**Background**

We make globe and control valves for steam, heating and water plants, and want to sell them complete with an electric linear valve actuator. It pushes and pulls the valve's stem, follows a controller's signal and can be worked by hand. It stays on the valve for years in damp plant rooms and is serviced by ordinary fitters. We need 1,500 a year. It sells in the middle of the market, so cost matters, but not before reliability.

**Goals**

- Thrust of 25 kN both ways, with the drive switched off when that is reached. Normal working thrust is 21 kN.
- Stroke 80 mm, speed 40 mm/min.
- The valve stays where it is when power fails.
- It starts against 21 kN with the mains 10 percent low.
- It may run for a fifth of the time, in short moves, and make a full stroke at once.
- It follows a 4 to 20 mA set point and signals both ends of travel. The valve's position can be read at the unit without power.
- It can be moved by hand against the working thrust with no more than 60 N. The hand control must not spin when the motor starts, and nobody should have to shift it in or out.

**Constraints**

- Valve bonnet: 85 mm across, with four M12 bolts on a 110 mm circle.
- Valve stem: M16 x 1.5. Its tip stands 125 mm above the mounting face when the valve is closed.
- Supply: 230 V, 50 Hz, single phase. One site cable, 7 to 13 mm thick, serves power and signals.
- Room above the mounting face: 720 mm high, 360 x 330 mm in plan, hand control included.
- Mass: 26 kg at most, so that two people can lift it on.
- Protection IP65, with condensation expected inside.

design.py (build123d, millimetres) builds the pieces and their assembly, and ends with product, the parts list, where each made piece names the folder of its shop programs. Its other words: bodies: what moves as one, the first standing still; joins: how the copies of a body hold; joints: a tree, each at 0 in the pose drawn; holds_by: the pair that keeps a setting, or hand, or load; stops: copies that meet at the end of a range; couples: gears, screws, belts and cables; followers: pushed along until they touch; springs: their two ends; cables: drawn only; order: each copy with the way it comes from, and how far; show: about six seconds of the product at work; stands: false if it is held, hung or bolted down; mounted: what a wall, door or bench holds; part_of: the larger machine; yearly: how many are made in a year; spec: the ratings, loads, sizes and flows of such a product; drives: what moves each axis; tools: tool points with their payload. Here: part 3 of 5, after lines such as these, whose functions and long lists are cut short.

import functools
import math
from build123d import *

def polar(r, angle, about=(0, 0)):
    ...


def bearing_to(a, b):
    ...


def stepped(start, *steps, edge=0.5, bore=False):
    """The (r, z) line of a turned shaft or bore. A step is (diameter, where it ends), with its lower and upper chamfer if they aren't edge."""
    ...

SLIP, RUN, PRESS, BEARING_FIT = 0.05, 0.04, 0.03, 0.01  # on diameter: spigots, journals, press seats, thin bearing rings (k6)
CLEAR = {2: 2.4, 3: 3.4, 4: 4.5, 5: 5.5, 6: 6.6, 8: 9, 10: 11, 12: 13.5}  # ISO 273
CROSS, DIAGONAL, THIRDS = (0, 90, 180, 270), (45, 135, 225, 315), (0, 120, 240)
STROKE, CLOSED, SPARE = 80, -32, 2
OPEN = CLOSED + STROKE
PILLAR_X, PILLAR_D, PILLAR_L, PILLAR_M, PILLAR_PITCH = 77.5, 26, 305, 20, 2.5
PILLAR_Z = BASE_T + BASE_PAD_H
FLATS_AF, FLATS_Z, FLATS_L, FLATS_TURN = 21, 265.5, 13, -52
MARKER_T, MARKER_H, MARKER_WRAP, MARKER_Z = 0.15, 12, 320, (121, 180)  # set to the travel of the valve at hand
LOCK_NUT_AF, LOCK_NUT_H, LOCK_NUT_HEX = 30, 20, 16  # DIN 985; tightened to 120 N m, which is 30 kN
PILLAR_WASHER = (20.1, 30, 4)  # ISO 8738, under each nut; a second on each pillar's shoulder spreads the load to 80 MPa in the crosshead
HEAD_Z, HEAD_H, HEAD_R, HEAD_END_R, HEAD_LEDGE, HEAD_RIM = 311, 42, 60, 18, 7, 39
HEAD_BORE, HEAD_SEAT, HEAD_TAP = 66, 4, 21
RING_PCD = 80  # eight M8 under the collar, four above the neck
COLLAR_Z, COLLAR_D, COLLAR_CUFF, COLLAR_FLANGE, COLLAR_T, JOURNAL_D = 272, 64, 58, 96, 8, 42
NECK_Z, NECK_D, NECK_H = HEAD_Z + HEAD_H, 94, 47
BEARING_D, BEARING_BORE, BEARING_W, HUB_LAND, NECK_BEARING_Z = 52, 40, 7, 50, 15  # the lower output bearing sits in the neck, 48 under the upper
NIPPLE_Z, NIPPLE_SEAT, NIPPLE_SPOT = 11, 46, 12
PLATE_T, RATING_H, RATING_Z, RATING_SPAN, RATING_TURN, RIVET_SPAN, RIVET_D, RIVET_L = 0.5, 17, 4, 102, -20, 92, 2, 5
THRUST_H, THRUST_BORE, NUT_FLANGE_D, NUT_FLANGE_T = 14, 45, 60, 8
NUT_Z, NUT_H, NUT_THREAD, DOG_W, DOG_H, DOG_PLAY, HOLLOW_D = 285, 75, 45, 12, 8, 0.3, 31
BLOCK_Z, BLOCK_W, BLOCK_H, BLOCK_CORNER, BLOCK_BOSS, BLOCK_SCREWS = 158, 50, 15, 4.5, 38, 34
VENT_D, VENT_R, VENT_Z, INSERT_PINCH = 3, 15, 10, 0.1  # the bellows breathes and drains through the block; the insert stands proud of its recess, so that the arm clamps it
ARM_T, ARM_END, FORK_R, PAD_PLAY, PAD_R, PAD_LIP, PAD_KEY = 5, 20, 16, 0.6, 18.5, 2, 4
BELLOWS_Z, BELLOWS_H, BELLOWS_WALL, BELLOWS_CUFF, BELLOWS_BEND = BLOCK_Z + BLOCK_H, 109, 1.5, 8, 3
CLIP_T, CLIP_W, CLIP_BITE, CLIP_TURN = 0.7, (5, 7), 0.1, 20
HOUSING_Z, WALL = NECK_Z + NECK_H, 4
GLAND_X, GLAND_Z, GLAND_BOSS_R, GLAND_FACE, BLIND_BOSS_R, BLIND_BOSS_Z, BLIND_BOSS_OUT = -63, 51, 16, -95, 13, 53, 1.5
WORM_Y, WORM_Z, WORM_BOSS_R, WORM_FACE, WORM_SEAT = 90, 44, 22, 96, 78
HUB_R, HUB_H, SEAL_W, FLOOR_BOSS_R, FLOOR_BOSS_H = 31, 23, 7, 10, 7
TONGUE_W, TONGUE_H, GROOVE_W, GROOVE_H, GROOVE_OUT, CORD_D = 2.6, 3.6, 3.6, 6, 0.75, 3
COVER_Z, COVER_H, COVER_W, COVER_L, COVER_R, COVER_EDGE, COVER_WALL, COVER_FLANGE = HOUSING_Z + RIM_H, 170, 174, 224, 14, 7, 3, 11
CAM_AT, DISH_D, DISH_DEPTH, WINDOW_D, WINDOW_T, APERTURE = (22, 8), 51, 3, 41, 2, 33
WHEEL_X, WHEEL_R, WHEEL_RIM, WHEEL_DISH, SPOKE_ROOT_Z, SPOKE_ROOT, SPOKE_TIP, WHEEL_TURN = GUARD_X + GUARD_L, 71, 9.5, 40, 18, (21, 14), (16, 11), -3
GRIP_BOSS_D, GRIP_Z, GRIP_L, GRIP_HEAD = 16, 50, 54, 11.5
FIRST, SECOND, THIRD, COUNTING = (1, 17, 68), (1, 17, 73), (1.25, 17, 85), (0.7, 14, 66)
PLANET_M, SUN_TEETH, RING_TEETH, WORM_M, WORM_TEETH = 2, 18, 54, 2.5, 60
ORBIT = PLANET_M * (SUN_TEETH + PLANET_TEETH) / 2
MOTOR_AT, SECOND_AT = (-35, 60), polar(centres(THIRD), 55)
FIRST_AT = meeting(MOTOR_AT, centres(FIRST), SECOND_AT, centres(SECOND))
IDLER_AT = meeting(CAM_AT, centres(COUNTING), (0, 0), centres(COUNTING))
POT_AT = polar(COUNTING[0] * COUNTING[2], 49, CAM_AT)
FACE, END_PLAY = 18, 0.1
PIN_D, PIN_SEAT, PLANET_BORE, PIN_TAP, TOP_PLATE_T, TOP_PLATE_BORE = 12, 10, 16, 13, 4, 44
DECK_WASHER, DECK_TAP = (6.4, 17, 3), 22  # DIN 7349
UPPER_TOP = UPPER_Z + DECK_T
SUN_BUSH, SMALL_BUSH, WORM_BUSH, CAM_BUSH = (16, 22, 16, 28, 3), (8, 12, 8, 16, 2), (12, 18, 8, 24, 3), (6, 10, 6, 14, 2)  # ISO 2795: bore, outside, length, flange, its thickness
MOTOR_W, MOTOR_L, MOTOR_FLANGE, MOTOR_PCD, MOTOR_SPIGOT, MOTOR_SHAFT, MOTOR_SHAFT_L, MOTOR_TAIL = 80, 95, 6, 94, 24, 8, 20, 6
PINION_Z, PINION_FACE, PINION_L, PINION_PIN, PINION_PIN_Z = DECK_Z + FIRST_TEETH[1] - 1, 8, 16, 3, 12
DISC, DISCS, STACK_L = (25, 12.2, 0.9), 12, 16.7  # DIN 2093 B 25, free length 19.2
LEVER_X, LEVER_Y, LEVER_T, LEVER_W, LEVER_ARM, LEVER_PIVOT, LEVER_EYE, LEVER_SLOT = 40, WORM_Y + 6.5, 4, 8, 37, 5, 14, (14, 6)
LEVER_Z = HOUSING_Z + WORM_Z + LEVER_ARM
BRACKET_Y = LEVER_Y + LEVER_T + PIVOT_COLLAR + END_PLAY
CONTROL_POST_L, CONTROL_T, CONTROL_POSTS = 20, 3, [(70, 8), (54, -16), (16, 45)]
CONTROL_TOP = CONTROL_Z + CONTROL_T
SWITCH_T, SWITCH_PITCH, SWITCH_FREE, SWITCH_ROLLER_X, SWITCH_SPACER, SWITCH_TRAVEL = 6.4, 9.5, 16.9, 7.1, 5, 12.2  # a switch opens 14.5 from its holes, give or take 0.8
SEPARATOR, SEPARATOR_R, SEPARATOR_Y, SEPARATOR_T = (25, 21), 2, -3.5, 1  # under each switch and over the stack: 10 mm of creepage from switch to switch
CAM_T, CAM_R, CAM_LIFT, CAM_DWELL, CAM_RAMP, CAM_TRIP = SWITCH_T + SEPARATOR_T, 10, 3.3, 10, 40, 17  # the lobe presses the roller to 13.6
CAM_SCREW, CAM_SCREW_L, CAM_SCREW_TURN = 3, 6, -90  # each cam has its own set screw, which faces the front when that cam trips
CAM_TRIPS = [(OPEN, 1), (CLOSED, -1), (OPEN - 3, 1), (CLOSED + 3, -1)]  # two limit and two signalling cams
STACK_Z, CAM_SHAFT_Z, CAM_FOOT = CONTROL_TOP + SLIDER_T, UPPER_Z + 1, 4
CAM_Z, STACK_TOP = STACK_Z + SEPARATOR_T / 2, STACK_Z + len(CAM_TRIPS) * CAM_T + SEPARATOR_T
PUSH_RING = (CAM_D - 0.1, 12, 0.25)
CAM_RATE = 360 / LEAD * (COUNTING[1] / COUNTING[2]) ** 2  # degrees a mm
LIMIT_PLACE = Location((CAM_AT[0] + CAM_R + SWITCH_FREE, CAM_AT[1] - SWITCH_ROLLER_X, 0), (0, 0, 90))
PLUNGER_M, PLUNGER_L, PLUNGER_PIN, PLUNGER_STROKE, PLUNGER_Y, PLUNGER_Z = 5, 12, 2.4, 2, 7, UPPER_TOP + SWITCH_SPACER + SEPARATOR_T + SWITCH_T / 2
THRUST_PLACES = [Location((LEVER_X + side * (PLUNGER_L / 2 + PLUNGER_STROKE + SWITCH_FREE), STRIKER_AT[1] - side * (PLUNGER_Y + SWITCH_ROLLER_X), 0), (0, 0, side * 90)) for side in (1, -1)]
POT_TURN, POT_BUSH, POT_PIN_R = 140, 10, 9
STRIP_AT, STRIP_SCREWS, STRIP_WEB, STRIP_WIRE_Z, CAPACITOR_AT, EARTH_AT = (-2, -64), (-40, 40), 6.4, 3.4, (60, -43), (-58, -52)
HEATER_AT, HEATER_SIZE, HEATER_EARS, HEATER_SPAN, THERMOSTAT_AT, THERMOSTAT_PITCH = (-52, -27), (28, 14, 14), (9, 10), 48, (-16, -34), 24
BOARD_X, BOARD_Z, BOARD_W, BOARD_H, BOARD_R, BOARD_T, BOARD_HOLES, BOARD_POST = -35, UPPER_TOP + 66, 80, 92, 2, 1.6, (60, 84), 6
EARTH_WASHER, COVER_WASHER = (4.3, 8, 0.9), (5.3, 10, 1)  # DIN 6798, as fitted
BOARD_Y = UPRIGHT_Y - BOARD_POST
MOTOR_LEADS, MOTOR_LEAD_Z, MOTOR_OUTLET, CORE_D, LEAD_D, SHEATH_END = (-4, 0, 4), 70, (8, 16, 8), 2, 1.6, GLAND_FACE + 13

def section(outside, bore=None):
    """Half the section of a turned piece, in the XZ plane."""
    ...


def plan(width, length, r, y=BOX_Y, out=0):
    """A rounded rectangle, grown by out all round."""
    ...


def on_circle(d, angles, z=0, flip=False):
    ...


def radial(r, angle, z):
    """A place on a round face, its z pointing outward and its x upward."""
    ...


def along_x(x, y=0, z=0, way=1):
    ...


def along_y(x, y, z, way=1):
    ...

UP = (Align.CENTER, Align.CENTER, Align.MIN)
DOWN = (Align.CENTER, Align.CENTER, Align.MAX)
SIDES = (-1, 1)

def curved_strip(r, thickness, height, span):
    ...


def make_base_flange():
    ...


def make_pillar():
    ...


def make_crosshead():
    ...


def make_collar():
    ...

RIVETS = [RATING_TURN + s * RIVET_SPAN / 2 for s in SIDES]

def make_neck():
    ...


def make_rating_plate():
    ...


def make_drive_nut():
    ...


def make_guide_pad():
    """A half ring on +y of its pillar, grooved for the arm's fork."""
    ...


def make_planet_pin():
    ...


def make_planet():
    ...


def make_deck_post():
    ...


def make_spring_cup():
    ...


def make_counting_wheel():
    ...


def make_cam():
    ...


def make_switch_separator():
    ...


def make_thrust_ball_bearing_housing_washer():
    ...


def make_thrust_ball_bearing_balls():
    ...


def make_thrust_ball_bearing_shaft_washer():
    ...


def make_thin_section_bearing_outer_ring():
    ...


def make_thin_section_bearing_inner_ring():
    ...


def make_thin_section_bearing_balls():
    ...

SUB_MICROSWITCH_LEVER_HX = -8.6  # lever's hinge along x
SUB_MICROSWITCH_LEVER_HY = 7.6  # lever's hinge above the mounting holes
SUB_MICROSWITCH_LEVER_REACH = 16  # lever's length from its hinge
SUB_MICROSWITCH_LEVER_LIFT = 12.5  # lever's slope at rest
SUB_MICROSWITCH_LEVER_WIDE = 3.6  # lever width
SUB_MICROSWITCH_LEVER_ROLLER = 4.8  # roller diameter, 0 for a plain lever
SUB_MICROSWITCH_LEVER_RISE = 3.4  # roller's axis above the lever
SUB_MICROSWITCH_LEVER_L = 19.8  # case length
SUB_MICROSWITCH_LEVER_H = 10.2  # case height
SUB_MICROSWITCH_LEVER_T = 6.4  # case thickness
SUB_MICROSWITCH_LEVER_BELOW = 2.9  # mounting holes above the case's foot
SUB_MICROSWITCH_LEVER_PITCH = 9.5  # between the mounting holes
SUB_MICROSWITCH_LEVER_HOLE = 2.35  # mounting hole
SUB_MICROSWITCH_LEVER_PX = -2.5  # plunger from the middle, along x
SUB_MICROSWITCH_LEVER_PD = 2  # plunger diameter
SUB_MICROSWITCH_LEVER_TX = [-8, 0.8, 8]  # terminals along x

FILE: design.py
SUB_MICROSWITCH_LEVER_TERM_W = 3.2  # terminal width
SUB_MICROSWITCH_LEVER_TERM_L = 6.4  # terminal length
SUB_MICROSWITCH_LEVER_TERM_T = 0.5  # terminal thickness
SUB_MICROSWITCH_LEVER_EYE = 1.6  # hole in the terminal, 0 for none


def make_sub_microswitch_lever_case():
    top = SUB_MICROSWITCH_LEVER_H - SUB_MICROSWITCH_LEVER_BELOW
    with BuildPart() as case:
        with Locations((0, top - SUB_MICROSWITCH_LEVER_H / 2, SUB_MICROSWITCH_LEVER_T / 2)):
            Box(SUB_MICROSWITCH_LEVER_L, SUB_MICROSWITCH_LEVER_H, SUB_MICROSWITCH_LEVER_T)
        chamfer(case.edges().filter_by(Axis.Z), 0.4)
        with Locations((-SUB_MICROSWITCH_LEVER_PITCH / 2, 0, SUB_MICROSWITCH_LEVER_T / 2), (SUB_MICROSWITCH_LEVER_PITCH / 2, 0, SUB_MICROSWITCH_LEVER_T / 2)):
            Cylinder(SUB_MICROSWITCH_LEVER_HOLE / 2, SUB_MICROSWITCH_LEVER_T, mode=Mode.SUBTRACT)
        with Locations((SUB_MICROSWITCH_LEVER_PX, top - 1.4, SUB_MICROSWITCH_LEVER_T / 2)):
            Box(SUB_MICROSWITCH_LEVER_PD + 0.9, 2.8, SUB_MICROSWITCH_LEVER_PD + 0.1, mode=Mode.SUBTRACT)  # the plunger's guide
        with Locations((SUB_MICROSWITCH_LEVER_HX, SUB_MICROSWITCH_LEVER_HY, SUB_MICROSWITCH_LEVER_T / 2)):
            Cylinder(0.65, SUB_MICROSWITCH_LEVER_WIDE + 0.2, mode=Mode.SUBTRACT)  # groove for the lever's hinge
        with BuildSketch(Plane.XY.offset(SUB_MICROSWITCH_LEVER_T - 1.2)):
            with Locations((0, top - SUB_MICROSWITCH_LEVER_H / 2)):
                Rectangle(SUB_MICROSWITCH_LEVER_L, SUB_MICROSWITCH_LEVER_H)
                Rectangle(SUB_MICROSWITCH_LEVER_L - 0.4, SUB_MICROSWITCH_LEVER_H - 0.4, mode=Mode.SUBTRACT)
        extrude(amount=0.15, mode=Mode.SUBTRACT)  # joint of case and cover
    return case.part


def make_sub_microswitch_lever_lever():
    under = (SUB_MICROSWITCH_LEVER_PX - SUB_MICROSWITCH_LEVER_HX) * math.tan(math.radians(SUB_MICROSWITCH_LEVER_LIFT)) + SUB_MICROSWITCH_LEVER_HY  # the lever's height over the plunger
    foot = SUB_MICROSWITCH_LEVER_H - SUB_MICROSWITCH_LEVER_BELOW - 1
    with BuildPart() as lever:
        with Locations(Location((SUB_MICROSWITCH_LEVER_HX, SUB_MICROSWITCH_LEVER_HY, SUB_MICROSWITCH_LEVER_T / 2), (0, 0, SUB_MICROSWITCH_LEVER_LIFT))):
            Cylinder(0.6, SUB_MICROSWITCH_LEVER_WIDE)  # rolled end, the hinge
            with Locations((SUB_MICROSWITCH_LEVER_REACH / 2, 0, 0)):
                Box(SUB_MICROSWITCH_LEVER_REACH, 0.3, SUB_MICROSWITCH_LEVER_WIDE)
            if SUB_MICROSWITCH_LEVER_ROLLER:
                with Locations((SUB_MICROSWITCH_LEVER_REACH, SUB_MICROSWITCH_LEVER_RISE / 2 + 0.3, SUB_MICROSWITCH_LEVER_WIDE / 2 - 0.15), (SUB_MICROSWITCH_LEVER_REACH, SUB_MICROSWITCH_LEVER_RISE / 2 + 0.3, 0.15 - SUB_MICROSWITCH_LEVER_WIDE / 2)):
                    Box(2, SUB_MICROSWITCH_LEVER_RISE + 0.9, 0.3)  # ears
                with Locations((SUB_MICROSWITCH_LEVER_REACH, SUB_MICROSWITCH_LEVER_RISE, 0)):
                    Cylinder(SUB_MICROSWITCH_LEVER_ROLLER / 2, SUB_MICROSWITCH_LEVER_WIDE - 0.6)
                    Cylinder(0.6, SUB_MICROSWITCH_LEVER_WIDE + 0.4)
        with Locations(Location((SUB_MICROSWITCH_LEVER_PX, (under - 0.1 + foot) / 2, SUB_MICROSWITCH_LEVER_T / 2), (90, 0, 0))):
            Cylinder(SUB_MICROSWITCH_LEVER_PD / 2, under - 0.1 - foot)  # the plunger, which follows the lever
    return lever.part


def make_sub_microswitch_lever_terminals():
    with BuildPart() as tabs:
        with Locations(*[(x, -SUB_MICROSWITCH_LEVER_BELOW - SUB_MICROSWITCH_LEVER_TERM_L / 2, SUB_MICROSWITCH_LEVER_T / 2) for x in SUB_MICROSWITCH_LEVER_TX]):
            Box(SUB_MICROSWITCH_LEVER_TERM_T, SUB_MICROSWITCH_LEVER_TERM_L, SUB_MICROSWITCH_LEVER_TERM_W)
        if SUB_MICROSWITCH_LEVER_EYE:
            with Locations(*[Location((x, -SUB_MICROSWITCH_LEVER_BELOW - SUB_MICROSWITCH_LEVER_TERM_L + 2.2, SUB_MICROSWITCH_LEVER_T / 2), (0, 90, 0)) for x in SUB_MICROSWITCH_LEVER_TX]):
                Cylinder(SUB_MICROSWITCH_LEVER_EYE / 2, 2, mode=Mode.SUBTRACT)
    return tabs.part


TERMINAL_STRIP_POLES = 12  # poles
TERMINAL_STRIP_PITCH = 8  # pitch
TERMINAL_STRIP_L = 95  # length
TERMINAL_STRIP_W = 16.5  # width, along the wires
TERMINAL_STRIP_H = 13  # height
TERMINAL_STRIP_HOLE = 2.7  # fixing hole between poles
TERMINAL_STRIP_TUBE = 4.4  # brass tube diameter
TERMINAL_STRIP_BORE = 2.8  # wire hole
TERMINAL_STRIP_SCREW = 2.5  # clamp screw thread
TERMINAL_STRIP_HEAD = 4.0  # clamp screw's head, slotted, held in its shaft
TERMINAL_STRIP_SY = 4.2  # screws from the middle, along the wires


def make_terminal_strip_housing():
    mid = 1.2 + TERMINAL_STRIP_TUBE / 2
    with BuildPart() as housing:
        with BuildSketch():
            Rectangle(TERMINAL_STRIP_L - 2, TERMINAL_STRIP_HOLE + 2.4)  # the web that joins the poles
        extrude(amount=2.5)
        with GridLocations(TERMINAL_STRIP_PITCH, 1, TERMINAL_STRIP_POLES, 1):
            Box(TERMINAL_STRIP_PITCH - 1, TERMINAL_STRIP_W, mid + TERMINAL_STRIP_TUBE / 2 + 0.8, align=(Align.CENTER, Align.CENTER, Align.MIN))
            with Locations((0, -TERMINAL_STRIP_SY), (0, TERMINAL_STRIP_SY)):
                Cylinder(TERMINAL_STRIP_HEAD / 2 + 1.05, TERMINAL_STRIP_H, align=(Align.CENTER, Align.CENTER, Align.MIN))
        with GridLocations(TERMINAL_STRIP_PITCH, 1, TERMINAL_STRIP_POLES - 1, 1):
            Cylinder(TERMINAL_STRIP_HOLE / 2, 3 * TERMINAL_STRIP_H, mode=Mode.SUBTRACT)  # for the fixing screws, whose heads sit between the towers
        with GridLocations(TERMINAL_STRIP_PITCH, 1, TERMINAL_STRIP_POLES, 1):
            with Locations(Location((0, 0, mid), (90, 0, 0))):
                Cylinder(TERMINAL_STRIP_TUBE / 2 + 0.03, TERMINAL_STRIP_W + 1, mode=Mode.SUBTRACT)
            with Locations((0, -TERMINAL_STRIP_SY, mid), (0, TERMINAL_STRIP_SY, mid)):
                Cylinder(TERMINAL_STRIP_SCREW / 2 + 0.5, TERMINAL_STRIP_H, align=(Align.CENTER, Align.CENTER, Align.MIN), mode=Mode.SUBTRACT)
            with Locations((0, -TERMINAL_STRIP_SY, mid + TERMINAL_STRIP_TUBE / 2), (0, TERMINAL_STRIP_SY, mid + TERMINAL_STRIP_TUBE / 2)):
                Cylinder(TERMINAL_STRIP_HEAD / 2 + 0.25, TERMINAL_STRIP_H, align=(Align.CENTER, Align.CENTER, Align.MIN), mode=Mode.SUBTRACT)  # room for the head to come down
    return housing.part


def make_terminal_strip_tubes():
    with BuildPart() as tubes:
        with GridLocations(TERMINAL_STRIP_PITCH, 1, TERMINAL_STRIP_POLES, 1):
            with Locations(Location((0, 0, 1.2 + TERMINAL_STRIP_TUBE / 2), (90, 0, 0))):
                Cylinder(TERMINAL_STRIP_TUBE / 2, TERMINAL_STRIP_W - 4)
                Cylinder(TERMINAL_STRIP_BORE / 2, TERMINAL_STRIP_W, mode=Mode.SUBTRACT)
            with Locations((0, -TERMINAL_STRIP_SY, 1.2 + TERMINAL_STRIP_TUBE / 2), (0, TERMINAL_STRIP_SY, 1.2 + TERMINAL_STRIP_TUBE / 2)):
                Cylinder(TERMINAL_STRIP_SCREW / 2 + 0.03, TERMINAL_STRIP_H, align=(Align.CENTER, Align.CENTER, Align.MIN), mode=Mode.SUBTRACT)
    return tubes.part


def make_terminal_strip_screws():
    tip = 1.2 + TERMINAL_STRIP_TUBE / 2 + TERMINAL_STRIP_BORE / 2
    with BuildPart() as screws:
        with GridLocations(TERMINAL_STRIP_PITCH, 1, TERMINAL_STRIP_POLES, 1):
            with Locations((0, -TERMINAL_STRIP_SY, tip), (0, TERMINAL_STRIP_SY, tip)):
                Cylinder(TERMINAL_STRIP_SCREW / 2, TERMINAL_STRIP_H - 1.5 - tip, align=(Align.CENTER, Align.CENTER, Align.MIN))
            with Locations((0, -TERMINAL_STRIP_SY, TERMINAL_STRIP_H - 1.5), (0, TERMINAL_STRIP_SY, TERMINAL_STRIP_H - 1.5)):
                Cylinder(TERMINAL_STRIP_HEAD / 2, 0.7 * TERMINAL_STRIP_SCREW, align=(Align.CENTER, Align.CENTER, Align.MAX))
                Box(TERMINAL_STRIP_HEAD + 1, 0.8, 1.8, mode=Mode.SUBTRACT)
    return screws.part


MOTOR_CAPACITOR_D = 30  # case diameter
MOTOR_CAPACITOR_H = 70  # case height
MOTOR_CAPACITOR_STUD = 8  # stud's thread, M8 x 1.25
MOTOR_CAPACITOR_STUD_L = 10  # stud's length
MOTOR_CAPACITOR_POLES = 12  # from terminal to terminal
MOTOR_CAPACITOR_TAG = 6.3  # width of the push-on tags, 0.8 thick, two a pole (0 = leads)
MOTOR_CAPACITOR_WIRE = 0  # lead's diameter (0 = tags)


def make_motor_capacitor_case():
    with BuildPart() as case:
        with Locations((0, 0, MOTOR_CAPACITOR_H / 2)):
            Cylinder(MOTOR_CAPACITOR_D / 2, MOTOR_CAPACITOR_H)
        fillet(case.edges().filter_by(GeomType.CIRCLE), 1)
        with Locations((0, 0, MOTOR_CAPACITOR_H - 1)):
            Cylinder(MOTOR_CAPACITOR_D / 2 - 2, 2, mode=Mode.SUBTRACT)  # the resin lies below the rim
        with Locations((0, 0, -MOTOR_CAPACITOR_STUD_L / 2)):
            Cylinder(MOTOR_CAPACITOR_STUD / 2, MOTOR_CAPACITOR_STUD_L)
        chamfer(case.faces().sort_by(Axis.Z)[0].edges(), 0.8)
        if MOTOR_CAPACITOR_WIRE:
            with Locations((-MOTOR_CAPACITOR_POLES / 2, 0, MOTOR_CAPACITOR_H + 15), (MOTOR_CAPACITOR_POLES / 2, 0, MOTOR_CAPACITOR_H + 15)):
                Cylinder(MOTOR_CAPACITOR_WIRE / 2, 34)  # the leads
    return case.part


def make_motor_capacitor_terminals():
    with BuildPart() as terminals:
        for x in (-MOTOR_CAPACITOR_POLES / 2, MOTOR_CAPACITOR_POLES / 2):
            if MOTOR_CAPACITOR_TAG:
                with Locations((x, 0, MOTOR_CAPACITOR_H - 1.6)):
                    Box(MOTOR_CAPACITOR_TAG, 7.8, 0.8)
                for y in (-3.1, 3.9):  # two tags a pole
                    with BuildSketch(Plane.XZ.offset(-y)):
                        with Locations((x, MOTOR_CAPACITOR_H + 3.5)):
                            RectangleRounded(MOTOR_CAPACITOR_TAG, 11, 1)
                        with Locations((x, MOTOR_CAPACITOR_H + 5)):
                            Circle(0.8, mode=Mode.SUBTRACT)
                    extrude(amount=0.8)
            else:
                with Locations((x, 0, MOTOR_CAPACITOR_H + 36)):
                    Cylinder(0.6, 8)  # stripped and tinned ends
    return terminals.part


BRASS_CABLE_GLAND_D = 20  # entry thread, major diameter
BRASS_CABLE_GLAND_TL = 7  # length of the entry thread
BRASS_CABLE_GLAND_S = 24  # spanner size of body and dome nut
BRASS_CABLE_GLAND_H = 24  # height above the panel, tightened
BRASS_CABLE_GLAND_HEX = 5.8  # height of the body's hexagon
BRASS_CABLE_GLAND_NECK = 20.5  # neck inside the dome nut
BRASS_CABLE_GLAND_SEAL = 16.9  # outside of the seal
BRASS_CABLE_GLAND_CMAX = 13  # thickest cable


def brass_cable_gland_helper(s, z, h):
    with BuildPart() as hexagon:
        with Locations((0, 0, z)):
            Cylinder(0.578 * s, h, align=(Align.CENTER, Align.CENTER, Align.MIN))
        chamfer(hexagon.faces().sort_by(Axis.Z)[-1].edges(), 0.05 * s)
        with BuildSketch(Plane.XY.offset(z)):
            RegularPolygon(s / 2, 6, major_radius=False)
        extrude(amount=h, mode=Mode.INTERSECT)
    return hexagon.part


def make_brass_cable_gland_body():
    r, top = BRASS_CABLE_GLAND_D / 2, 0.66 * BRASS_CABLE_GLAND_H
    with BuildPart() as body:
        add(brass_cable_gland_helper(BRASS_CABLE_GLAND_S, 0, BRASS_CABLE_GLAND_HEX))
        with BuildSketch(Plane.XZ):  # entry thread below, neck for the dome nut above
            Polygon((0, -BRASS_CABLE_GLAND_TL), (r - 0.7, -BRASS_CABLE_GLAND_TL), (r, 0.7 - BRASS_CABLE_GLAND_TL), (r, 0.5), (BRASS_CABLE_GLAND_NECK / 2, 0.5), (BRASS_CABLE_GLAND_NECK / 2, top), (0, top), align=None)
        revolve(axis=Axis.Z)
        with BuildSketch(Plane.XZ):  # cable bore, and the pocket of the seal
            Polygon((0, -BRASS_CABLE_GLAND_TL - 1), (BRASS_CABLE_GLAND_CMAX / 2 + 0.4, -BRASS_CABLE_GLAND_TL - 1), (BRASS_CABLE_GLAND_CMAX / 2 + 0.4, BRASS_CABLE_GLAND_HEX), (BRASS_CABLE_GLAND_SEAL / 2, BRASS_CABLE_GLAND_HEX), (BRASS_CABLE_GLAND_SEAL / 2, top + 1), (0, top + 1), align=None)
        revolve(axis=Axis.Z, mode=Mode.SUBTRACT)
    return body.part


def make_brass_cable_gland_seal():
    with BuildPart() as seal:
        with BuildSketch(Plane.XZ):
            Polygon((BRASS_CABLE_GLAND_CMAX / 2, BRASS_CABLE_GLAND_HEX), (BRASS_CABLE_GLAND_SEAL / 2 - 0.05, BRASS_CABLE_GLAND_HEX), (BRASS_CABLE_GLAND_SEAL / 2 - 0.05, 0.7 * BRASS_CABLE_GLAND_H), (BRASS_CABLE_GLAND_CMAX / 2 + 0.6, 0.93 * BRASS_CABLE_GLAND_H), (BRASS_CABLE_GLAND_CMAX / 2, 0.93 * BRASS_CABLE_GLAND_H), align=None)
        revolve(axis=Axis.Z)
    return seal.part


def make_brass_cable_gland_dome_nut():
    low, mouth = BRASS_CABLE_GLAND_HEX + 1, BRASS_CABLE_GLAND_CMAX / 2 + 0.7
    with BuildPart() as nut:
        add(brass_cable_gland_helper(BRASS_CABLE_GLAND_S, low, 0.64 * BRASS_CABLE_GLAND_H - low))
        with BuildSketch(Plane.XZ):  # the rounded dome
            with BuildLine():
                Polyline((0, low), (0.48 * BRASS_CABLE_GLAND_S, low), (0.48 * BRASS_CABLE_GLAND_S, 0.7 * BRASS_CABLE_GLAND_H))
                RadiusArc((0.48 * BRASS_CABLE_GLAND_S, 0.7 * BRASS_CABLE_GLAND_H), (mouth + 0.5, BRASS_CABLE_GLAND_H), -0.42 * BRASS_CABLE_GLAND_S)
                Polyline((mouth + 0.5, BRASS_CABLE_GLAND_H), (0, BRASS_CABLE_GLAND_H), (0, low))
            make_face()
        revolve(axis=Axis.Z)
        with BuildSketch(Plane.XZ):  # thread, then the cone that squeezes the seal
            Polygon((0, low - 1), (BRASS_CABLE_GLAND_NECK / 2 + 0.05, low - 1), (BRASS_CABLE_GLAND_NECK / 2 + 0.05, 0.67 * BRASS_CABLE_GLAND_H), (BRASS_CABLE_GLAND_SEAL / 2, 0.7 * BRASS_CABLE_GLAND_H + 0.1), (mouth, 0.93 * BRASS_CABLE_GLAND_H), (mouth, BRASS_CABLE_GLAND_H + 1), (0, BRASS_CABLE_GLAND_H + 1), align=None)
        revolve(axis=Axis.Z, mode=Mode.SUBTRACT)
    return nut.part

SPRING_BRAKE_OD = 46  # coil body's diameter
SPRING_BRAKE_L = 25  # length from the mounting face
SPRING_BRAKE_PCD = 40  # circle of the three mounting screws
SPRING_BRAKE_HOLE = 3.2  # hole for a mounting screw
SPRING_BRAKE_SLEEVE = 5  # diameter of the spacer sleeves round the screws
SPRING_BRAKE_FLANGE = 0  # thickness of the steel flange on z = 0; 0 if the disc rubs on the machine's own face
SPRING_BRAKE_DISC = 4  # friction disc's thickness
SPRING_BRAKE_PLATE = 2.5  # armature plate's thickness
SPRING_BRAKE_GAP = 0.1  # air gap when braked
SPRING_BRAKE_BORE = 6  # hub's bore, H7
SPRING_BRAKE_KEY = 2  # keyway's width
SPRING_BRAKE_KH = 1  # keyway's depth in the hub
SPRING_BRAKE_HUB = 10.5  # hub's outer diameter
SPRING_BRAKE_HL = 8  # hub's length
SPRING_BRAKE_WIRE = 1.3  # lead's outer diameter


def spring_brake_helper(d, low, high):
    """Upright round bars where the three screws pass."""
    with BuildPart() as bars:
        with Locations(*[(SPRING_BRAKE_PCD / 2 * math.cos(math.radians(a)), SPRING_BRAKE_PCD / 2 * math.sin(math.radians(a)), (low + high) / 2) for a in (90, 210, 330)]):
            Cylinder(d / 2, high - low)
    return bars.part


def make_spring_brake_body():
    low = SPRING_BRAKE_FLANGE + SPRING_BRAKE_DISC + SPRING_BRAKE_PLATE + SPRING_BRAKE_GAP
    with BuildPart() as body:
        with Locations((0, 0, (low + SPRING_BRAKE_L) / 2)):
            Cylinder(SPRING_BRAKE_OD / 2, SPRING_BRAKE_L - low)
        chamfer(body.edges().group_by(Axis.Z)[-1], 0.01 * SPRING_BRAKE_OD)
        with Locations((0, 0, SPRING_BRAKE_L)):
            Cylinder(SPRING_BRAKE_PCD * 0.36, 1.6, mode=Mode.SUBTRACT)  # shallow recess on the back
        add(spring_brake_helper(SPRING_BRAKE_SLEEVE, 0, low + 1))
        if SPRING_BRAKE_FLANGE:
            with Locations((0, 0, SPRING_BRAKE_FLANGE / 2)):
                Cylinder(SPRING_BRAKE_OD / 2, SPRING_BRAKE_FLANGE)
        with Locations((0, 0, SPRING_BRAKE_L / 2)):
            Cylinder(SPRING_BRAKE_HUB / 2 + 0.5, SPRING_BRAKE_L, mode=Mode.SUBTRACT)
        add(spring_brake_helper(SPRING_BRAKE_HOLE, 0, SPRING_BRAKE_L), mode=Mode.SUBTRACT)
        with Locations((0, -SPRING_BRAKE_OD / 2, low + 0.3 * (SPRING_BRAKE_L - low))):
            Box(2 * SPRING_BRAKE_WIRE + 1, 6, SPRING_BRAKE_WIRE + 1, mode=Mode.SUBTRACT)  # where the leads come out
    return body.part


def make_spring_brake_plate():
    low = SPRING_BRAKE_FLANGE + SPRING_BRAKE_DISC
    with BuildPart() as plate:
        with Locations((0, 0, low + SPRING_BRAKE_PLATE / 2)):
            Cylinder(SPRING_BRAKE_OD / 2 - 0.5, SPRING_BRAKE_PLATE)
            Cylinder(SPRING_BRAKE_HUB / 2 + 0.5, SPRING_BRAKE_PLATE, mode=Mode.SUBTRACT)
        add(spring_brake_helper(SPRING_BRAKE_SLEEVE + 0.4, low, low + SPRING_BRAKE_PLATE), mode=Mode.SUBTRACT)  # it slides on the sleeves
    return plate.part


def make_spring_brake_rotor():
    with BuildPart() as rotor:
        with Locations((0, 0, SPRING_BRAKE_FLANGE + SPRING_BRAKE_DISC / 2)):
            Cylinder((SPRING_BRAKE_PCD - SPRING_BRAKE_SLEEVE) / 2 - 1, SPRING_BRAKE_DISC)
        with Locations((0, 0, SPRING_BRAKE_FLANGE + SPRING_BRAKE_HL / 2)):
            Cylinder(SPRING_BRAKE_HUB / 2, SPRING_BRAKE_HL)
            Cylinder(SPRING_BRAKE_BORE / 2, SPRING_BRAKE_HL, mode=Mode.SUBTRACT)
            Box(SPRING_BRAKE_KEY, SPRING_BRAKE_BORE / 2 + SPRING_BRAKE_KH, SPRING_BRAKE_HL, align=(Align.CENTER, Align.MIN, Align.CENTER), mode=Mode.SUBTRACT)
    return rotor.part


def make_spring_brake_leads():
    low = SPRING_BRAKE_FLANGE + SPRING_BRAKE_DISC + SPRING_BRAKE_PLATE + SPRING_BRAKE_GAP
    with BuildPart() as leads:  # the first 15 mm of about 300
        with Locations(*[Location((x, -SPRING_BRAKE_OD / 2 - 6, low + 0.3 * (SPRING_BRAKE_L - low)), (90, 0, 0)) for x in (-0.55 * SPRING_BRAKE_WIRE, 0.55 * SPRING_BRAKE_WIRE)]):
            Cylinder(SPRING_BRAKE_WIRE / 2, 17.5)
    return leads.part


POTENTIOMETER_D = 22  # body diameter
POTENTIOMETER_DEPTH = 13  # body depth behind the panel
POTENTIOMETER_BUSH_L = 8  # bush length from the panel's back
POTENTIOMETER_SHAFT = 6  # shaft diameter
POTENTIOMETER_LEN = 20  # shaft's end from the panel's back
POTENTIOMETER_FLAT = (4.5, 10)  # flat on the shaft: thickness left, length
POTENTIOMETER_NUT = 14  # nut across flats
POTENTIOMETER_LUGS = [polar(7, a) for a in (225, 270, 315)]  # turret terminals on the back
POTENTIOMETER_LUG_L = 4  # their length


def make_potentiometer_body():
    with BuildPart() as body:
        Cylinder(POTENTIOMETER_D / 2, POTENTIOMETER_DEPTH, align=DOWN)
        fillet(body.edges().sort_by(Axis.Z)[0], 0.8)
        Cylinder(POT_BUSH / 2, POTENTIOMETER_BUSH_L, align=UP)
        chamfer(body.edges().sort_by(Axis.Z)[-1], 0.3)
        with Locations(*[(*xy, -POTENTIOMETER_DEPTH) for xy in POTENTIOMETER_LUGS]):
            Cylinder(0.8, POTENTIOMETER_LUG_L, align=DOWN)
        with Locations((POT_PIN_R, 0, 0)):
            Cylinder(1.4, 1.5, align=UP)  # locating pin
        with Locations((0, 0, -1.5)):
            Cylinder(POTENTIOMETER_SHAFT / 2 + 0.06, POTENTIOMETER_BUSH_L + 2, align=UP, mode=Mode.SUBTRACT)
    return body.part


def make_potentiometer_shaft():
    thick, length = POTENTIOMETER_FLAT
    with BuildPart() as shaft:
        with Locations((0, 0, POTENTIOMETER_LEN / 2 - 0.7)):
            Cylinder(POTENTIOMETER_SHAFT / 2, POTENTIOMETER_LEN + 1.4)
        chamfer(shaft.edges().sort_by(Axis.Z)[-1], 0.5)
        with Locations((0, thick - POTENTIOMETER_SHAFT / 2 + 5, POTENTIOMETER_LEN - length / 2)):
            Box(10, 10, length, mode=Mode.SUBTRACT)
    return shaft.part


def make_potentiometer_nut():
    with BuildPart() as nut:
        with BuildSketch(Plane.XY.offset(CONTROL_T)):
            Circle(POTENTIOMETER_NUT / 2 + 1.2)  # washer
        extrude(amount=0.5)
        with BuildSketch(Plane.XY.offset(CONTROL_T + 0.5)):
            RegularPolygon(POTENTIOMETER_NUT / 2, 6, major_radius=False)
        extrude(amount=2)
        Hole(POT_BUSH / 2 + 0.03)
    return nut.part


BIMETAL_THERMOSTAT_CAP = 17  # cap's brim
BIMETAL_THERMOSTAT_CAP_H = 4.5  # top of the cap's collar
BIMETAL_THERMOSTAT_BODY = 15  # body diameter
BIMETAL_THERMOSTAT_BODY_H = 11  # top of the body
BIMETAL_THERMOSTAT_TOP = 20  # top of the tabs
BIMETAL_THERMOSTAT_TAB = 6.3  # tab width
BIMETAL_THERMOSTAT_TAB_T = 0.8  # tab thickness
BIMETAL_THERMOSTAT_PITCH = 24  # between the screws
BIMETAL_THERMOSTAT_HOLE = 3.4  # screw hole
BIMETAL_THERMOSTAT_LONG = 32  # length over the bracket


def make_bimetal_thermostat_body():
    with BuildPart() as body:
        with Locations((0, 0, 0.6)):
            Cylinder(BIMETAL_THERMOSTAT_BODY / 2 - 0.5, BIMETAL_THERMOSTAT_BODY_H - 0.6, align=(Align.CENTER, Align.CENTER, Align.MIN))
        with Locations((0, 0, BIMETAL_THERMOSTAT_CAP_H)):
            Cylinder(BIMETAL_THERMOSTAT_BODY / 2, BIMETAL_THERMOSTAT_BODY_H - BIMETAL_THERMOSTAT_CAP_H, align=(Align.CENTER, Align.CENTER, Align.MIN))
        fillet(body.edges().group_by(Axis.Z)[-1], 0.4)
        with Locations((0, 0, BIMETAL_THERMOSTAT_BODY_H)):
            Box(1.6, BIMETAL_THERMOSTAT_BODY - 2, 3, align=(Align.CENTER, Align.CENTER, Align.CENTER))  # the rib between the tabs
    return body.part


def make_bimetal_thermostat_cap():
    with BuildPart() as cap:
        Cylinder(BIMETAL_THERMOSTAT_CAP / 2, 1.5, align=(Align.CENTER, Align.CENTER, Align.MIN))
        fillet(cap.edges().group_by(Axis.Z)[0], 0.5)
        Cylinder(BIMETAL_THERMOSTAT_BODY / 2 - 0.1, BIMETAL_THERMOSTAT_CAP_H, align=(Align.CENTER, Align.CENTER, Align.MIN))  # the collar, crimped on the body
        with Locations((0, 0, 0.6)):
            Cylinder(BIMETAL_THERMOSTAT_BODY / 2 - 0.5, BIMETAL_THERMOSTAT_CAP_H, align=(Align.CENTER, Align.CENTER, Align.MIN), mode=Mode.SUBTRACT)
    return cap.part


def make_bimetal_thermostat_bracket():
    a, b, c = BIMETAL_THERMOSTAT_CAP / 2 + 0.1, BIMETAL_THERMOSTAT_CAP / 2 + 0.3, BIMETAL_THERMOSTAT_LONG / 2
    with BuildPart() as bracket:
        with BuildSketch(Plane.XZ):  # seen from the side: the ring lies on the brim, the ears step down to the surface
            with BuildLine():
                Polyline((-c, 0.1), (-b, 0.1), (-a, 1.5), (a, 1.5), (b, 0.1), (c, 0.1), (c, 0.7), (b + 0.45, 0.7), (a + 0.45, 2.1), (-a - 0.45, 2.1), (-b - 0.45, 0.7), (-c, 0.7), close=True)
            make_face()
        extrude(amount=15, both=True)
        with BuildSketch():
            with BuildSketch(mode=Mode.PRIVATE) as rounds:
                Circle(BIMETAL_THERMOSTAT_CAP / 2 + 1.6)
                with Locations((-BIMETAL_THERMOSTAT_PITCH / 2, 0), (BIMETAL_THERMOSTAT_PITCH / 2, 0)):
                    Circle((BIMETAL_THERMOSTAT_LONG - BIMETAL_THERMOSTAT_PITCH) / 2)
            make_hull(rounds.sketch.edges())
            Circle(BIMETAL_THERMOSTAT_BODY / 2 + 0.1, mode=Mode.SUBTRACT)
            with Locations((-BIMETAL_THERMOSTAT_PITCH / 2, 0), (BIMETAL_THERMOSTAT_PITCH / 2, 0)):
                Circle(BIMETAL_THERMOSTAT_HOLE / 2, mode=Mode.SUBTRACT)
        extrude(amount=5, mode=Mode.INTERSECT)
    return bracket.part


def make_bimetal_thermostat_tabs():
    with BuildPart() as tabs:
        for s in (-1, 1):
            with Locations((s * 3.9, 0, BIMETAL_THERMOSTAT_BODY_H + BIMETAL_THERMOSTAT_TAB_T / 2)):
                Box(5, BIMETAL_THERMOSTAT_TAB, BIMETAL_THERMOSTAT_TAB_T)
            with Locations((s * 3.4, 0, BIMETAL_THERMOSTAT_BODY_H)):
                Cylinder(1.5, 1.5, align=(Align.CENTER, Align.CENTER, Align.MIN))  # rivet
            with Locations((s * (6.4 - BIMETAL_THERMOSTAT_TAB_T / 2), 0, BIMETAL_THERMOSTAT_BODY_H)):
                Box(BIMETAL_THERMOSTAT_TAB_T, BIMETAL_THERMOSTAT_TAB, BIMETAL_THERMOSTAT_TOP - BIMETAL_THERMOSTAT_BODY_H, align=(Align.CENTER, Align.CENTER, Align.MIN))
            with Locations(Location((s * 6, 0, BIMETAL_THERMOSTAT_TOP - 4), (0, 90, 0))):
                Cylinder(0.9, 3, mode=Mode.SUBTRACT)  # the receptacle snaps in this hole
        chamfer(tabs.edges().group_by(Axis.Z)[-1].filter_by(Axis.X), 1)
    return tabs.part


GREASE_NIPPLE_D = 6  # thread, major diameter
GREASE_NIPPLE_DEEP = 5.5  # length of the thread
GREASE_NIPPLE_AF = 9  # hexagon, across flats
GREASE_NIPPLE_BODY = 8  # height of the hexagon
GREASE_NIPPLE_ANGLE = 45  # the head's lean from the thread's axis
GREASE_NIPPLE_Z = 4.5  # height at which the head's axis leaves the thread's
GREASE_NIPPLE_OUT = 5.0  # along the head's axis to its foot
GREASE_NIPPLE_HEAD = 6.5  # diameter of the head's bead, which the coupler grips


def make_grease_nipple_nipple():
    lean = math.radians(GREASE_NIPPLE_ANGLE)
    along = (math.sin(lean), 0, math.cos(lean))
    with BuildPart() as nipple:
        Cylinder(GREASE_NIPPLE_D / 2, GREASE_NIPPLE_DEEP, align=(Align.CENTER, Align.CENTER, Align.MAX))
        chamfer(nipple.edges().group_by(Axis.Z)[0], 0.6)
        with BuildSketch():
            RegularPolygon(GREASE_NIPPLE_AF / 2, 6, major_radius=False, rotation=30)  # a flat faces +x
        extrude(amount=GREASE_NIPPLE_BODY)
        with BuildSketch(Plane(origin=(0, 0, GREASE_NIPPLE_Z), x_dir=(along[2], 0, -along[0]), z_dir=(0, -1, 0))):  # half the head
            f = GREASE_NIPPLE_OUT
            Polygon((0, 0), (3, 0), (3, f), (2.45, f + 1.4), (2.45, f + 2.8), (GREASE_NIPPLE_HEAD / 2, f + 3.8), (GREASE_NIPPLE_HEAD / 2, f + 4.9), (1.6, f + 7.5), (0, f + 7.5), align=None)
        revolve(axis=Axis((0, 0, GREASE_NIPPLE_Z), along))
        with Locations(Plane(origin=(0, 0, GREASE_NIPPLE_Z), x_dir=(along[2], 0, -along[0]), z_dir=along).offset(GREASE_NIPPLE_OUT + 7.5)):
            Cylinder(1, 1, mode=Mode.SUBTRACT)
            with Locations((0, 0, -0.9)):
                Sphere(0.9)  # the ball that closes it
        with Locations((0, 0, -GREASE_NIPPLE_DEEP)):
            Cylinder(1.25, GREASE_NIPPLE_DEEP + GREASE_NIPPLE_Z, align=(Align.CENTER, Align.CENTER, Align.MIN), mode=Mode.SUBTRACT)
    return nipple.part


PARALLEL_KEY_B = 5  # width
PARALLEL_KEY_H = 5  # height
PARALLEL_KEY_L = 16  # length over the round ends
PARALLEL_KEY_CHAMFER = 0.3  # chamfer of the long edges


def make_parallel_key_key():
    with BuildPart() as key:
        with BuildSketch():
            SlotOverall(PARALLEL_KEY_L, PARALLEL_KEY_B)
        extrude(amount=PARALLEL_KEY_H)
        chamfer(key.faces().sort_by(Axis.Z)[0].edges() + key.faces().sort_by(Axis.Z)[-1].edges(), PARALLEL_KEY_CHAMFER)
    return key.part


def make_circlip(inner, thickness, back, lug):
    """DIN 471, sprung into a groove of diameter inner."""
    with BuildPart() as ring:
        with BuildSketch():
            with Locations((0, 0.2 * back)):
                Circle(inner / 2 + 0.8 * back)
            Rectangle(2.6 * lug, inner / 2 + lug, align=(Align.CENTER, Align.MAX))
            Circle(inner / 2 + lug, mode=Mode.INTERSECT)
            Circle(inner / 2, mode=Mode.SUBTRACT)
            Rectangle(0.9 * lug, inner, align=(Align.CENTER, Align.MAX), mode=Mode.SUBTRACT)
            with Locations(*[(s * 0.88 * lug, -inner / 2 - 0.35 * lug) for s in SIDES]):
                Circle(0.2 * lug, mode=Mode.SUBTRACT)
        extrude(amount=thickness)
    return ring.part


def make_e_clip(inner, outside):
    with BuildPart() as clip:
        Cylinder(outside / 2, 0.7, align=UP)
        Hole(inner / 2)
        Box(0.84 * inner, outside, 0.7, align=(Align.CENTER, Align.MIN, Align.MIN), mode=Mode.SUBTRACT)
    return clip.part


def make_lip_seal(bore, outside):
    """Its open side faces +z."""
    r, out = bore / 2, outside / 2
    with BuildPart() as seal:
        revolve(section([(out - 0.4, 0), (out, 0.7), (out, SEAL_W), (out - 1.3, SEAL_W), (out - 1.4, 2), (r + 2.1, 2), (r + 2.3, 6.5)], [(r + 1.5, 0), (r + 1.4, 2), (r, 5), (r + 1.5, 6.5)]), Axis.Z)
    return seal.part


def make_ring(bore, outside, thickness):
    with BuildPart() as ring:
        Cylinder(outside / 2, thickness, align=UP)
        Hole(bore / 2)
    return ring.part


def make_toothed_washer(bore, outside, thickness, inside=False):
    with BuildPart() as washer:
        add(make_ring(bore, outside, thickness))
        with PolarLocations((bore if inside else outside) / 2, 6 if inside else 12, 30):
            Box((outside - bore) / 2, 0.5, thickness, align=UP, mode=Mode.SUBTRACT)
    return washer.part


def make_travel_marker():
    return curved_strip(PILLAR_D / 2, MARKER_T, MARKER_H, MARKER_WRAP)


def make_flanged_bush(bore, outside, length, flange, thickness):
    """The flange's underside lies on z = 0."""
    with BuildPart() as bush:
        revolve(section(stepped(thickness - length, (outside, 0), (flange, thickness), edge=0.3), stepped(thickness - length, (bore, thickness), edge=0.3, bore=True)), Axis.Z)
    return bush.part


def make_o_ring(bore, cord):
    with BuildPart() as ring:
        Torus((bore + cord) / 2, cord / 2)
    return ring.part


def make_cord_seal():
    with BuildPart() as cord:
        path = plan(COVER_W, COVER_L, COVER_R, out=GROOVE_OUT).face().outer_wire()
        with BuildSketch(Plane(path @ 0, z_dir=path % 0)):
            Circle(CORD_D / 2)
        sweep(path=path)
    return cord.part


def make_spring_stack():
    """Disc springs laid alternately, as fitted; the end discs bear with their outer edges."""
    outer, inner, t, high = DISC[0] / 2, DISC[1] / 2, DISC[2], STACK_L / DISCS
    rise = [(k * high, k % 2) for k in range(DISCS)]
    outside = [p for z, odd in rise for p in ([(outer, z), (outer, z + t), (inner + 0.3, z + high)], [(outer, z + high - t), (outer, z + high)])[odd]]
    inside = [p for z, odd in rise for p in ([(outer - 0.3, z), (inner, z + high - t)], [(inner, z + t)])[odd]] + [(outer - 0.3, STACK_L)]
    with BuildPart() as stack:
        revolve(section([p for k, p in enumerate(outside) if not k or math.dist(p, outside[k - 1]) > 1e-6], inside), Axis.Z)
    return stack.part


def make_spring_pin(d, length):
    with BuildPart() as pin:
        Cylinder(d / 2, length)
        chamfer(pin.edges().filter_by(GeomType.CIRCLE), 0.08 * d)
        Hole(0.3 * d)
        Box(0.12 * d, d, length, align=(Align.CENTER, Align.MIN, Align.CENTER), mode=Mode.SUBTRACT)
    return pin.part


def hexagon(af, height, edge=0):
    with BuildPart() as bar:
        Cylinder(af * 0.578, height, align=UP)
        if edge:
            chamfer(bar.edges().filter_by(GeomType.CIRCLE), edge)
        with BuildSketch():
            RegularPolygon(af / 2, 6, major_radius=False)
        extrude(amount=height, mode=Mode.INTERSECT)
    return bar.part


def make_lock_nut():
    with BuildPart() as nut:
        Cylinder(LOCK_NUT_AF / 2 - 0.6, LOCK_NUT_H, align=UP)
        fillet(nut.edges().sort_by(Axis.Z)[-1], 2.5)
        add(hexagon(LOCK_NUT_AF, LOCK_NUT_HEX, 2))
        Hole(PILLAR_M / 2)
    return nut.part


def make_standoff(m, af, length, stud=0):
    with BuildPart() as post:
        add(hexagon(af, length))
        if stud:
            Cylinder(m / 2, stud, align=DOWN)
            with Locations((0, 0, length)):
                Cylinder(m / 2, min(2 * m, length - 1), align=DOWN, mode=Mode.SUBTRACT)
        else:
            Hole(m / 2)
    return post.part


HEADS = {"ISO4762": {2: (3.8, 2, 1.5), 3: (5.5, 3, 2.5), 4: (7, 4, 3), 5: (8.5, 5, 4), 6: (10, 6, 5), 8: (13, 8, 6)}, "ISO7045": {2: (4, 1.6, 1.4), 2.5: (5, 2.1, 1.8), 3: (5.6, 2.4, 2), 4: (8, 3.1, 2.8)}, "ISO10642": {5: (11.2, 3.1, 3), 10: (22.4, 6.2, 6), 12: (26.88, 7.44, 8)}}


def make_screw(standard, m, length):
    d, high, key = HEADS[standard][m]
    head = {"ISO4762": [(m / 2, 0), (d / 2, 0), (d / 2, 0.9 * high), (d / 2 - 0.1 * high, high)], "ISO10642": [(m / 2, -high), (d / 2, 0)]}.get(standard, [(m / 2, 0), (d / 2, 0), (d / 2, 0.4 * high), (0.3 * d, high)])
    with BuildPart() as screw:
        revolve(section([(0.42 * m, -length), (m / 2, 0.08 * m - length), *head]), Axis.Z)
        with BuildSketch(Plane.XY.offset(head[-1][1])):
            if standard == "ISO7045":
                for turn in (0, 90):
                    Rectangle(key, key / 4, rotation=turn)
            else:
                RegularPolygon(key / 2, 6, major_radius=False)
        extrude(amount=-0.55 * high, mode=Mode.SUBTRACT)
    return screw.part


def make_set_screw(m, length):
    with BuildPart() as screw:
        revolve(section(stepped(-length, (m, 0, 0.12 * m, 0))), Axis.Z)
        with BuildSketch():
            RegularPolygon(m / 4, 6, major_radius=False)
        extrude(amount=-0.6 * m, mode=Mode.SUBTRACT)
    return screw.part


def make_spring_plunger():
    """Its pin points to -z, and is drawn as one with the body"""
    with BuildPart() as plunger:
        add(make_set_screw(PLUNGER_M, PLUNGER_L))
        with Locations((0, 0, -PLUNGER_L)):
            Cylinder(PLUNGER_PIN / 2, PLUNGER_STROKE, align=DOWN)
    return plunger.part


def make_shoulder_screw(d, length, m, thread, head, high):
    with BuildPart() as screw:
        revolve(section(stepped(-thread, (m, 0), (d - 0.02, length, 0, 0), (head, length + high, 0, 0.8))), Axis.Z)
        with BuildSketch(Plane.XY.offset(length + high)):
            RegularPolygon(d / 4, 6, major_radius=False)
        extrude(amount=-high / 2, mode=Mode.SUBTRACT)
    return screw.part


def make_drive_rivet():
    with BuildPart() as rivet:
        revolve(section([(RIVET_D / 2 - 0.3, -RIVET_L), (RIVET_D / 2, 0.5 - RIVET_L), (RIVET_D / 2, 0), (1.9, 0), (1.5, 0.8), (0.6, 1.2)]), Axis.Z)
    return rivet.part


def make_hose_clip(cuff, width):
    r = cuff / 2 + BELLOWS_WALL - CLIP_BITE
    with BuildPart() as clip:
        Cylinder(r + CLIP_T, width, align=UP)
        with Locations(along_y(r + 0.5 * width, 0, width / 2)):
            Cylinder(0.46 * width, 1.8 * width)  # worm housing
            Cylinder(0.36 * width, 1.7 * width, align=DOWN)
        Hole(r)
    return clip.part


BRAKE_SCREWS = [polar(SPRING_BRAKE_PCD / 2, a + 60) for a in THIRDS]


def make_motor_stator():
    with BuildPart() as case:
        extrude(plan(MOTOR_W, MOTOR_W, 6, 0), MOTOR_FLANGE)
        Cylinder(MOTOR_W / 2 - 0.5, MOTOR_L, align=UP)
        chamfer(case.faces().sort_by(Axis.Z)[-1].edges(), 3)
        Cylinder((MOTOR_SPIGOT - SLIP) / 2, 2, align=DOWN)
        with Locations((MOTOR_W / 2, 0, MOTOR_LEAD_Z)):
            Box(*MOTOR_OUTLET)  # lead outlet
        Hole(MOTOR_SHAFT / 2 + 0.03)
        with Locations((0, 0, 14)):
            Cylinder(21.3, MOTOR_L - 28, align=UP, mode=Mode.SUBTRACT)
        with PolarLocations(MOTOR_PCD / 2, 4, 45):
            Cylinder(CLEAR[5] / 2, MOTOR_FLANGE, align=UP, mode=Mode.SUBTRACT)
        with Locations(*[(*at, MOTOR_L) for at in BRAKE_SCREWS]):
            Cylinder(3 / 2, 8, align=DOWN, mode=Mode.SUBTRACT)
    return case.part


def make_motor_rotor():
    with BuildPart() as rotor:
        revolve(section(stepped(-MOTOR_SHAFT_L, (MOTOR_SHAFT - 0.01, 14.1), (42, MOTOR_L - 14.1), (MOTOR_SHAFT - 0.01, MOTOR_L - 0.2), (MOTOR_TAIL, MOTOR_L + 12), edge=0.3)), Axis.Z)
        with Locations((0, MOTOR_TAIL / 2, MOTOR_L + 4.5)):
            Box(SPRING_BRAKE_KEY - 0.02, 1.6, 7)  # the brake's key
        with Locations(along_y(0, 0, PINION_Z + PINION_PIN_Z - UPPER_TOP)):
            Cylinder(PINION_PIN / 2, MOTOR_SHAFT + 1, mode=Mode.SUBTRACT)
    return rotor.part


def make_heater_body():
    length, width, high = HEATER_SIZE
    with BuildPart() as body:
        Box(length, width, high, align=UP)
        chamfer(body.edges().group_by(Axis.Z)[-1].filter_by(Axis.X), 2)
        with Locations(*[(s * HEATER_EARS[0], s * HEATER_EARS[1]) for s in SIDES]):
            Box(9, 8, 2, align=UP)
            Hole(CLEAR[3] / 2)
        with Locations(along_x(0, 0, high / 2)):
            Cylinder(4, length, mode=Mode.SUBTRACT)
    return body.part


def make_heater_element():
    with BuildPart() as element:
        with Locations(along_x(0, 0, HEATER_SIZE[2] / 2)):
            Cylinder(4, HEATER_SIZE[0] + 6)
            Cylinder(1, HEATER_SPAN)  # terminals
    return element.part


def make_earth_tag():
    with BuildPart() as tag:
        Cylinder(4, 0.8, align=UP)
        Box(9, 4, 0.8, align=(Align.MIN, Align.CENTER, Align.MIN))
        with Locations(along_x(8, 0, 1.8)):
            Cylinder(1.8, 5, align=UP)
            Cylinder(CORE_D / 2 + 0.1, 5, align=UP, mode=Mode.SUBTRACT)
        Hole(4.3 / 2)
    return tag.part


# Places


def at(xy, z, turn=0):
    return Location((*xy, z), (0, 0, turn))


def under(xy, z, turn=0):
    return at(xy, z, turn) * Location((0, 0, 0), (0, 180, 0))


def meshed(driver_at, driver_teeth, driver_turn, wheel_at, teeth, near=None):
    """How a wheel stands when it is in mesh with its driver, within half a tooth of near."""
    line, step = bearing_to(driver_at, wheel_at), 360 / teeth
    turn = (line + 180 + ((line - driver_turn) * driver_teeth + 180) / teeth) % step
    return turn if near is None else turn + step * round((near - turn) / step)


AXIS = (0, 0)
SUN_TURN = 180 / SUN_TEETH
SECOND_TURN = meshed(AXIS, THIRD[2], SUN_TURN, SECOND_AT, THIRD[1])
FIRST_TURN = meshed(SECOND_AT, SECOND[2], SECOND_TURN, FIRST_AT, SECOND[1])
MOTOR_TURN = meshed(FIRST_AT, FIRST[2], FIRST_TURN, MOTOR_AT, FIRST[1])
IDLER_TURN = meshed(AXIS, COUNTING[1], 0, IDLER_AT, COUNTING[2])
CAM_TURN = meshed(IDLER_AT, COUNTING[1], IDLER_TURN, CAM_AT, COUNTING[2])
POT_WHEEL_TURN = meshed(CAM_AT, COUNTING[2], CAM_TURN, POT_AT, COUNTING[2], POT_TURN + CAM_RATE * (OPEN + CLOSED) / 2)  # the wiper is at mid track at mid stroke
PLANETS = [polar(ORBIT, a) for a in THIRDS]
THRUST_Z = HEAD_Z + HEAD_SEAT
THRUST_BEARINGS = [at(AXIS, THRUST_Z), under(AXIS, THRUST_Z + 2 * THRUST_H + NUT_FLANGE_T)]
OUTPUT_BEARINGS = [at(AXIS, z) for z in (NECK_Z + NECK_BEARING_Z, HOUSING_Z + HUB_H - BEARING_W)]
WORM_AT = (WORM_Y, HOUSING_Z + WORM_Z)
WHEEL_PLACE = along_x(WHEEL_X, *WORM_AT) * at(AXIS, 0, WHEEL_TURN)
GRIP_PLACE = WHEEL_PLACE * at((WHEEL_R, 0), GRIP_Z)
GLAND_PLACE = along_y(GLAND_X, GLAND_FACE, HOUSING_Z + GLAND_Z, -1)
LEVER_PLACE = along_y(LEVER_X, BRACKET_Y, LEVER_Z, -1)
BRAKE_PLACE = at(MOTOR_AT, UPPER_TOP + MOTOR_L, 90)
POT_PLACE = under(POT_AT, CONTROL_TOP, POT_TURN)
BOARD_PLACE = along_y(BOARD_X, BOARD_Y, BOARD_Z, -1)
THERMOSTAT_PLACE = at(THERMOSTAT_AT, UPPER_TOP, 90)
EARTH_PLACE = at(EARTH_AT, UPPER_TOP, -90)
SEPARATORS = [at(AXIS, STACK_Z + k * CAM_T) * LIMIT_PLACE for k in range(len(CAM_TRIPS))] + [at(AXIS, UPPER_TOP + SWITCH_SPACER) * place for place in THRUST_PLACES]
SWITCHES = [place * at(AXIS, SEPARATOR_T) for place in SEPARATORS]
CAM_TURNS = [-CAM_RATE * trip - way * CAM_TRIP for trip, way in CAM_TRIPS]
CAMS = [at(CAM_AT, CAM_Z + k * CAM_T, turn) for k, turn in enumerate(CAM_TURNS)]
ARM_Z = BLOCK_Z - INSERT_PINCH - ARM_T

if __name__ == "__main__":
    pillar, marker, lock_nut, rivet, pad = make_pillar(), make_travel_marker(), make_lock_nut(), make_drive_rivet(), make_guide_pad()
    thrust_seat, thrust_balls, thrust_washer = make_thrust_ball_bearing_housing_washer(), make_thrust_ball_bearing_balls(), make_thrust_ball_bearing_shaft_washer()
    outer_ring, inner_ring, balls = make_thin_section_bearing_outer_ring(), make_thin_section_bearing_inner_ring(), make_thin_section_bearing_balls()
    planet, planet_pin, needles, post, cam, counting_wheel = make_planet(), make_planet_pin(), make_ring(PIN_D, PLANET_BORE - RUN, FACE), make_deck_post(), make_cam(), make_counting_wheel()
    small_bush, bush_12, cup, stack = make_flanged_bush(*SMALL_BUSH), make_flanged_bush(*WORM_BUSH), make_spring_cup(), make_spring_stack()
    switch, switch_lever, switch_tags = make_sub_microswitch_lever_case(), make_sub_microswitch_lever_lever(), make_sub_microswitch_lever_terminals()
    cover_washer, deck_washer, spacer = make_toothed_washer(*COVER_WASHER), make_ring(*DECK_WASHER), make_ring(2.2, 4, SWITCH_SPACER)
    sealing_ring, push_ring, separator = make_ring(8.2, 12, 1), make_toothed_washer(*PUSH_RING, inside=True), make_switch_separator()
    pillar_washer, plunger, cam_screw = make_ring(*PILLAR_WASHER), make_spring_plunger(), make_set_screw(CAM_SCREW, CAM_SCREW_L)
    control_post, board_post = make_standoff(4, 7, CONTROL_POST_L, 8), make_standoff(3, 5.5, BOARD_POST, 6)
    screw = functools.cache(make_screw)
    assembly = Compound(children=[
        at(AXIS, 0) * make_base_flange(),  # Base flange-1
        *[at((s * PILLAR_X, 0), PILLAR_Z, FLATS_TURN) * pillar for s in SIDES],  # Pillar
        *[at((PILLAR_X, 0), z, 120 - 180) * marker for z in MARKER_Z],  # Travel marker
        at(AXIS, HEAD_Z) * make_crosshead(),  # Crosshead-1
        *[at((s * PILLAR_X, 0), z) * pillar_washer for z in (PILLAR_Z + PILLAR_L, NECK_Z) for s in SIDES],  # Pillar washer
        *[at((s * PILLAR_X, 0), NECK_Z + PILLAR_WASHER[2], 25) * lock_nut for s in SIDES],  # Pillar nut
        at(AXIS, COLLAR_Z) * make_collar(),  # Collar-1
        *[place * screw("ISO4762", 8, 25) for place in on_circle(RING_PCD, CROSS, THRUST_Z - COLLAR_T, flip=True)],  # Collar screw
        *[place * screw("ISO4762", 8, 65) for place in on_circle(RING_PCD, DIAGONAL, THRUST_Z - COLLAR_T, flip=True)],  # Thrust screw
        at(AXIS, NECK_Z) * make_neck(),  # Neck-1
        radial(NIPPLE_SEAT, -90, NECK_Z + NIPPLE_Z) * make_grease_nipple_nipple(),  # Grease nipple-1
        at(AXIS, NECK_Z + RATING_Z, RATING_TURN) * make_rating_plate(),  # Rating plate-1
        *[radial(NECK_D / 2 + PLATE_T, a, NECK_Z + RATING_Z + RATING_H / 2) * rivet for a in RIVETS],  # Drive rivet
        *[place * thrust_seat for place in THRUST_BEARINGS],  # Thrust bearing seat
        *[place * thrust_balls for place in THRUST_BEARINGS],  # Thrust bearing balls
        *[place * thrust_washer for place in THRUST_BEARINGS],  # Thrust bearing washer
        at(AXIS, NUT_Z) * make_drive_nut(),  # Drive nut-1
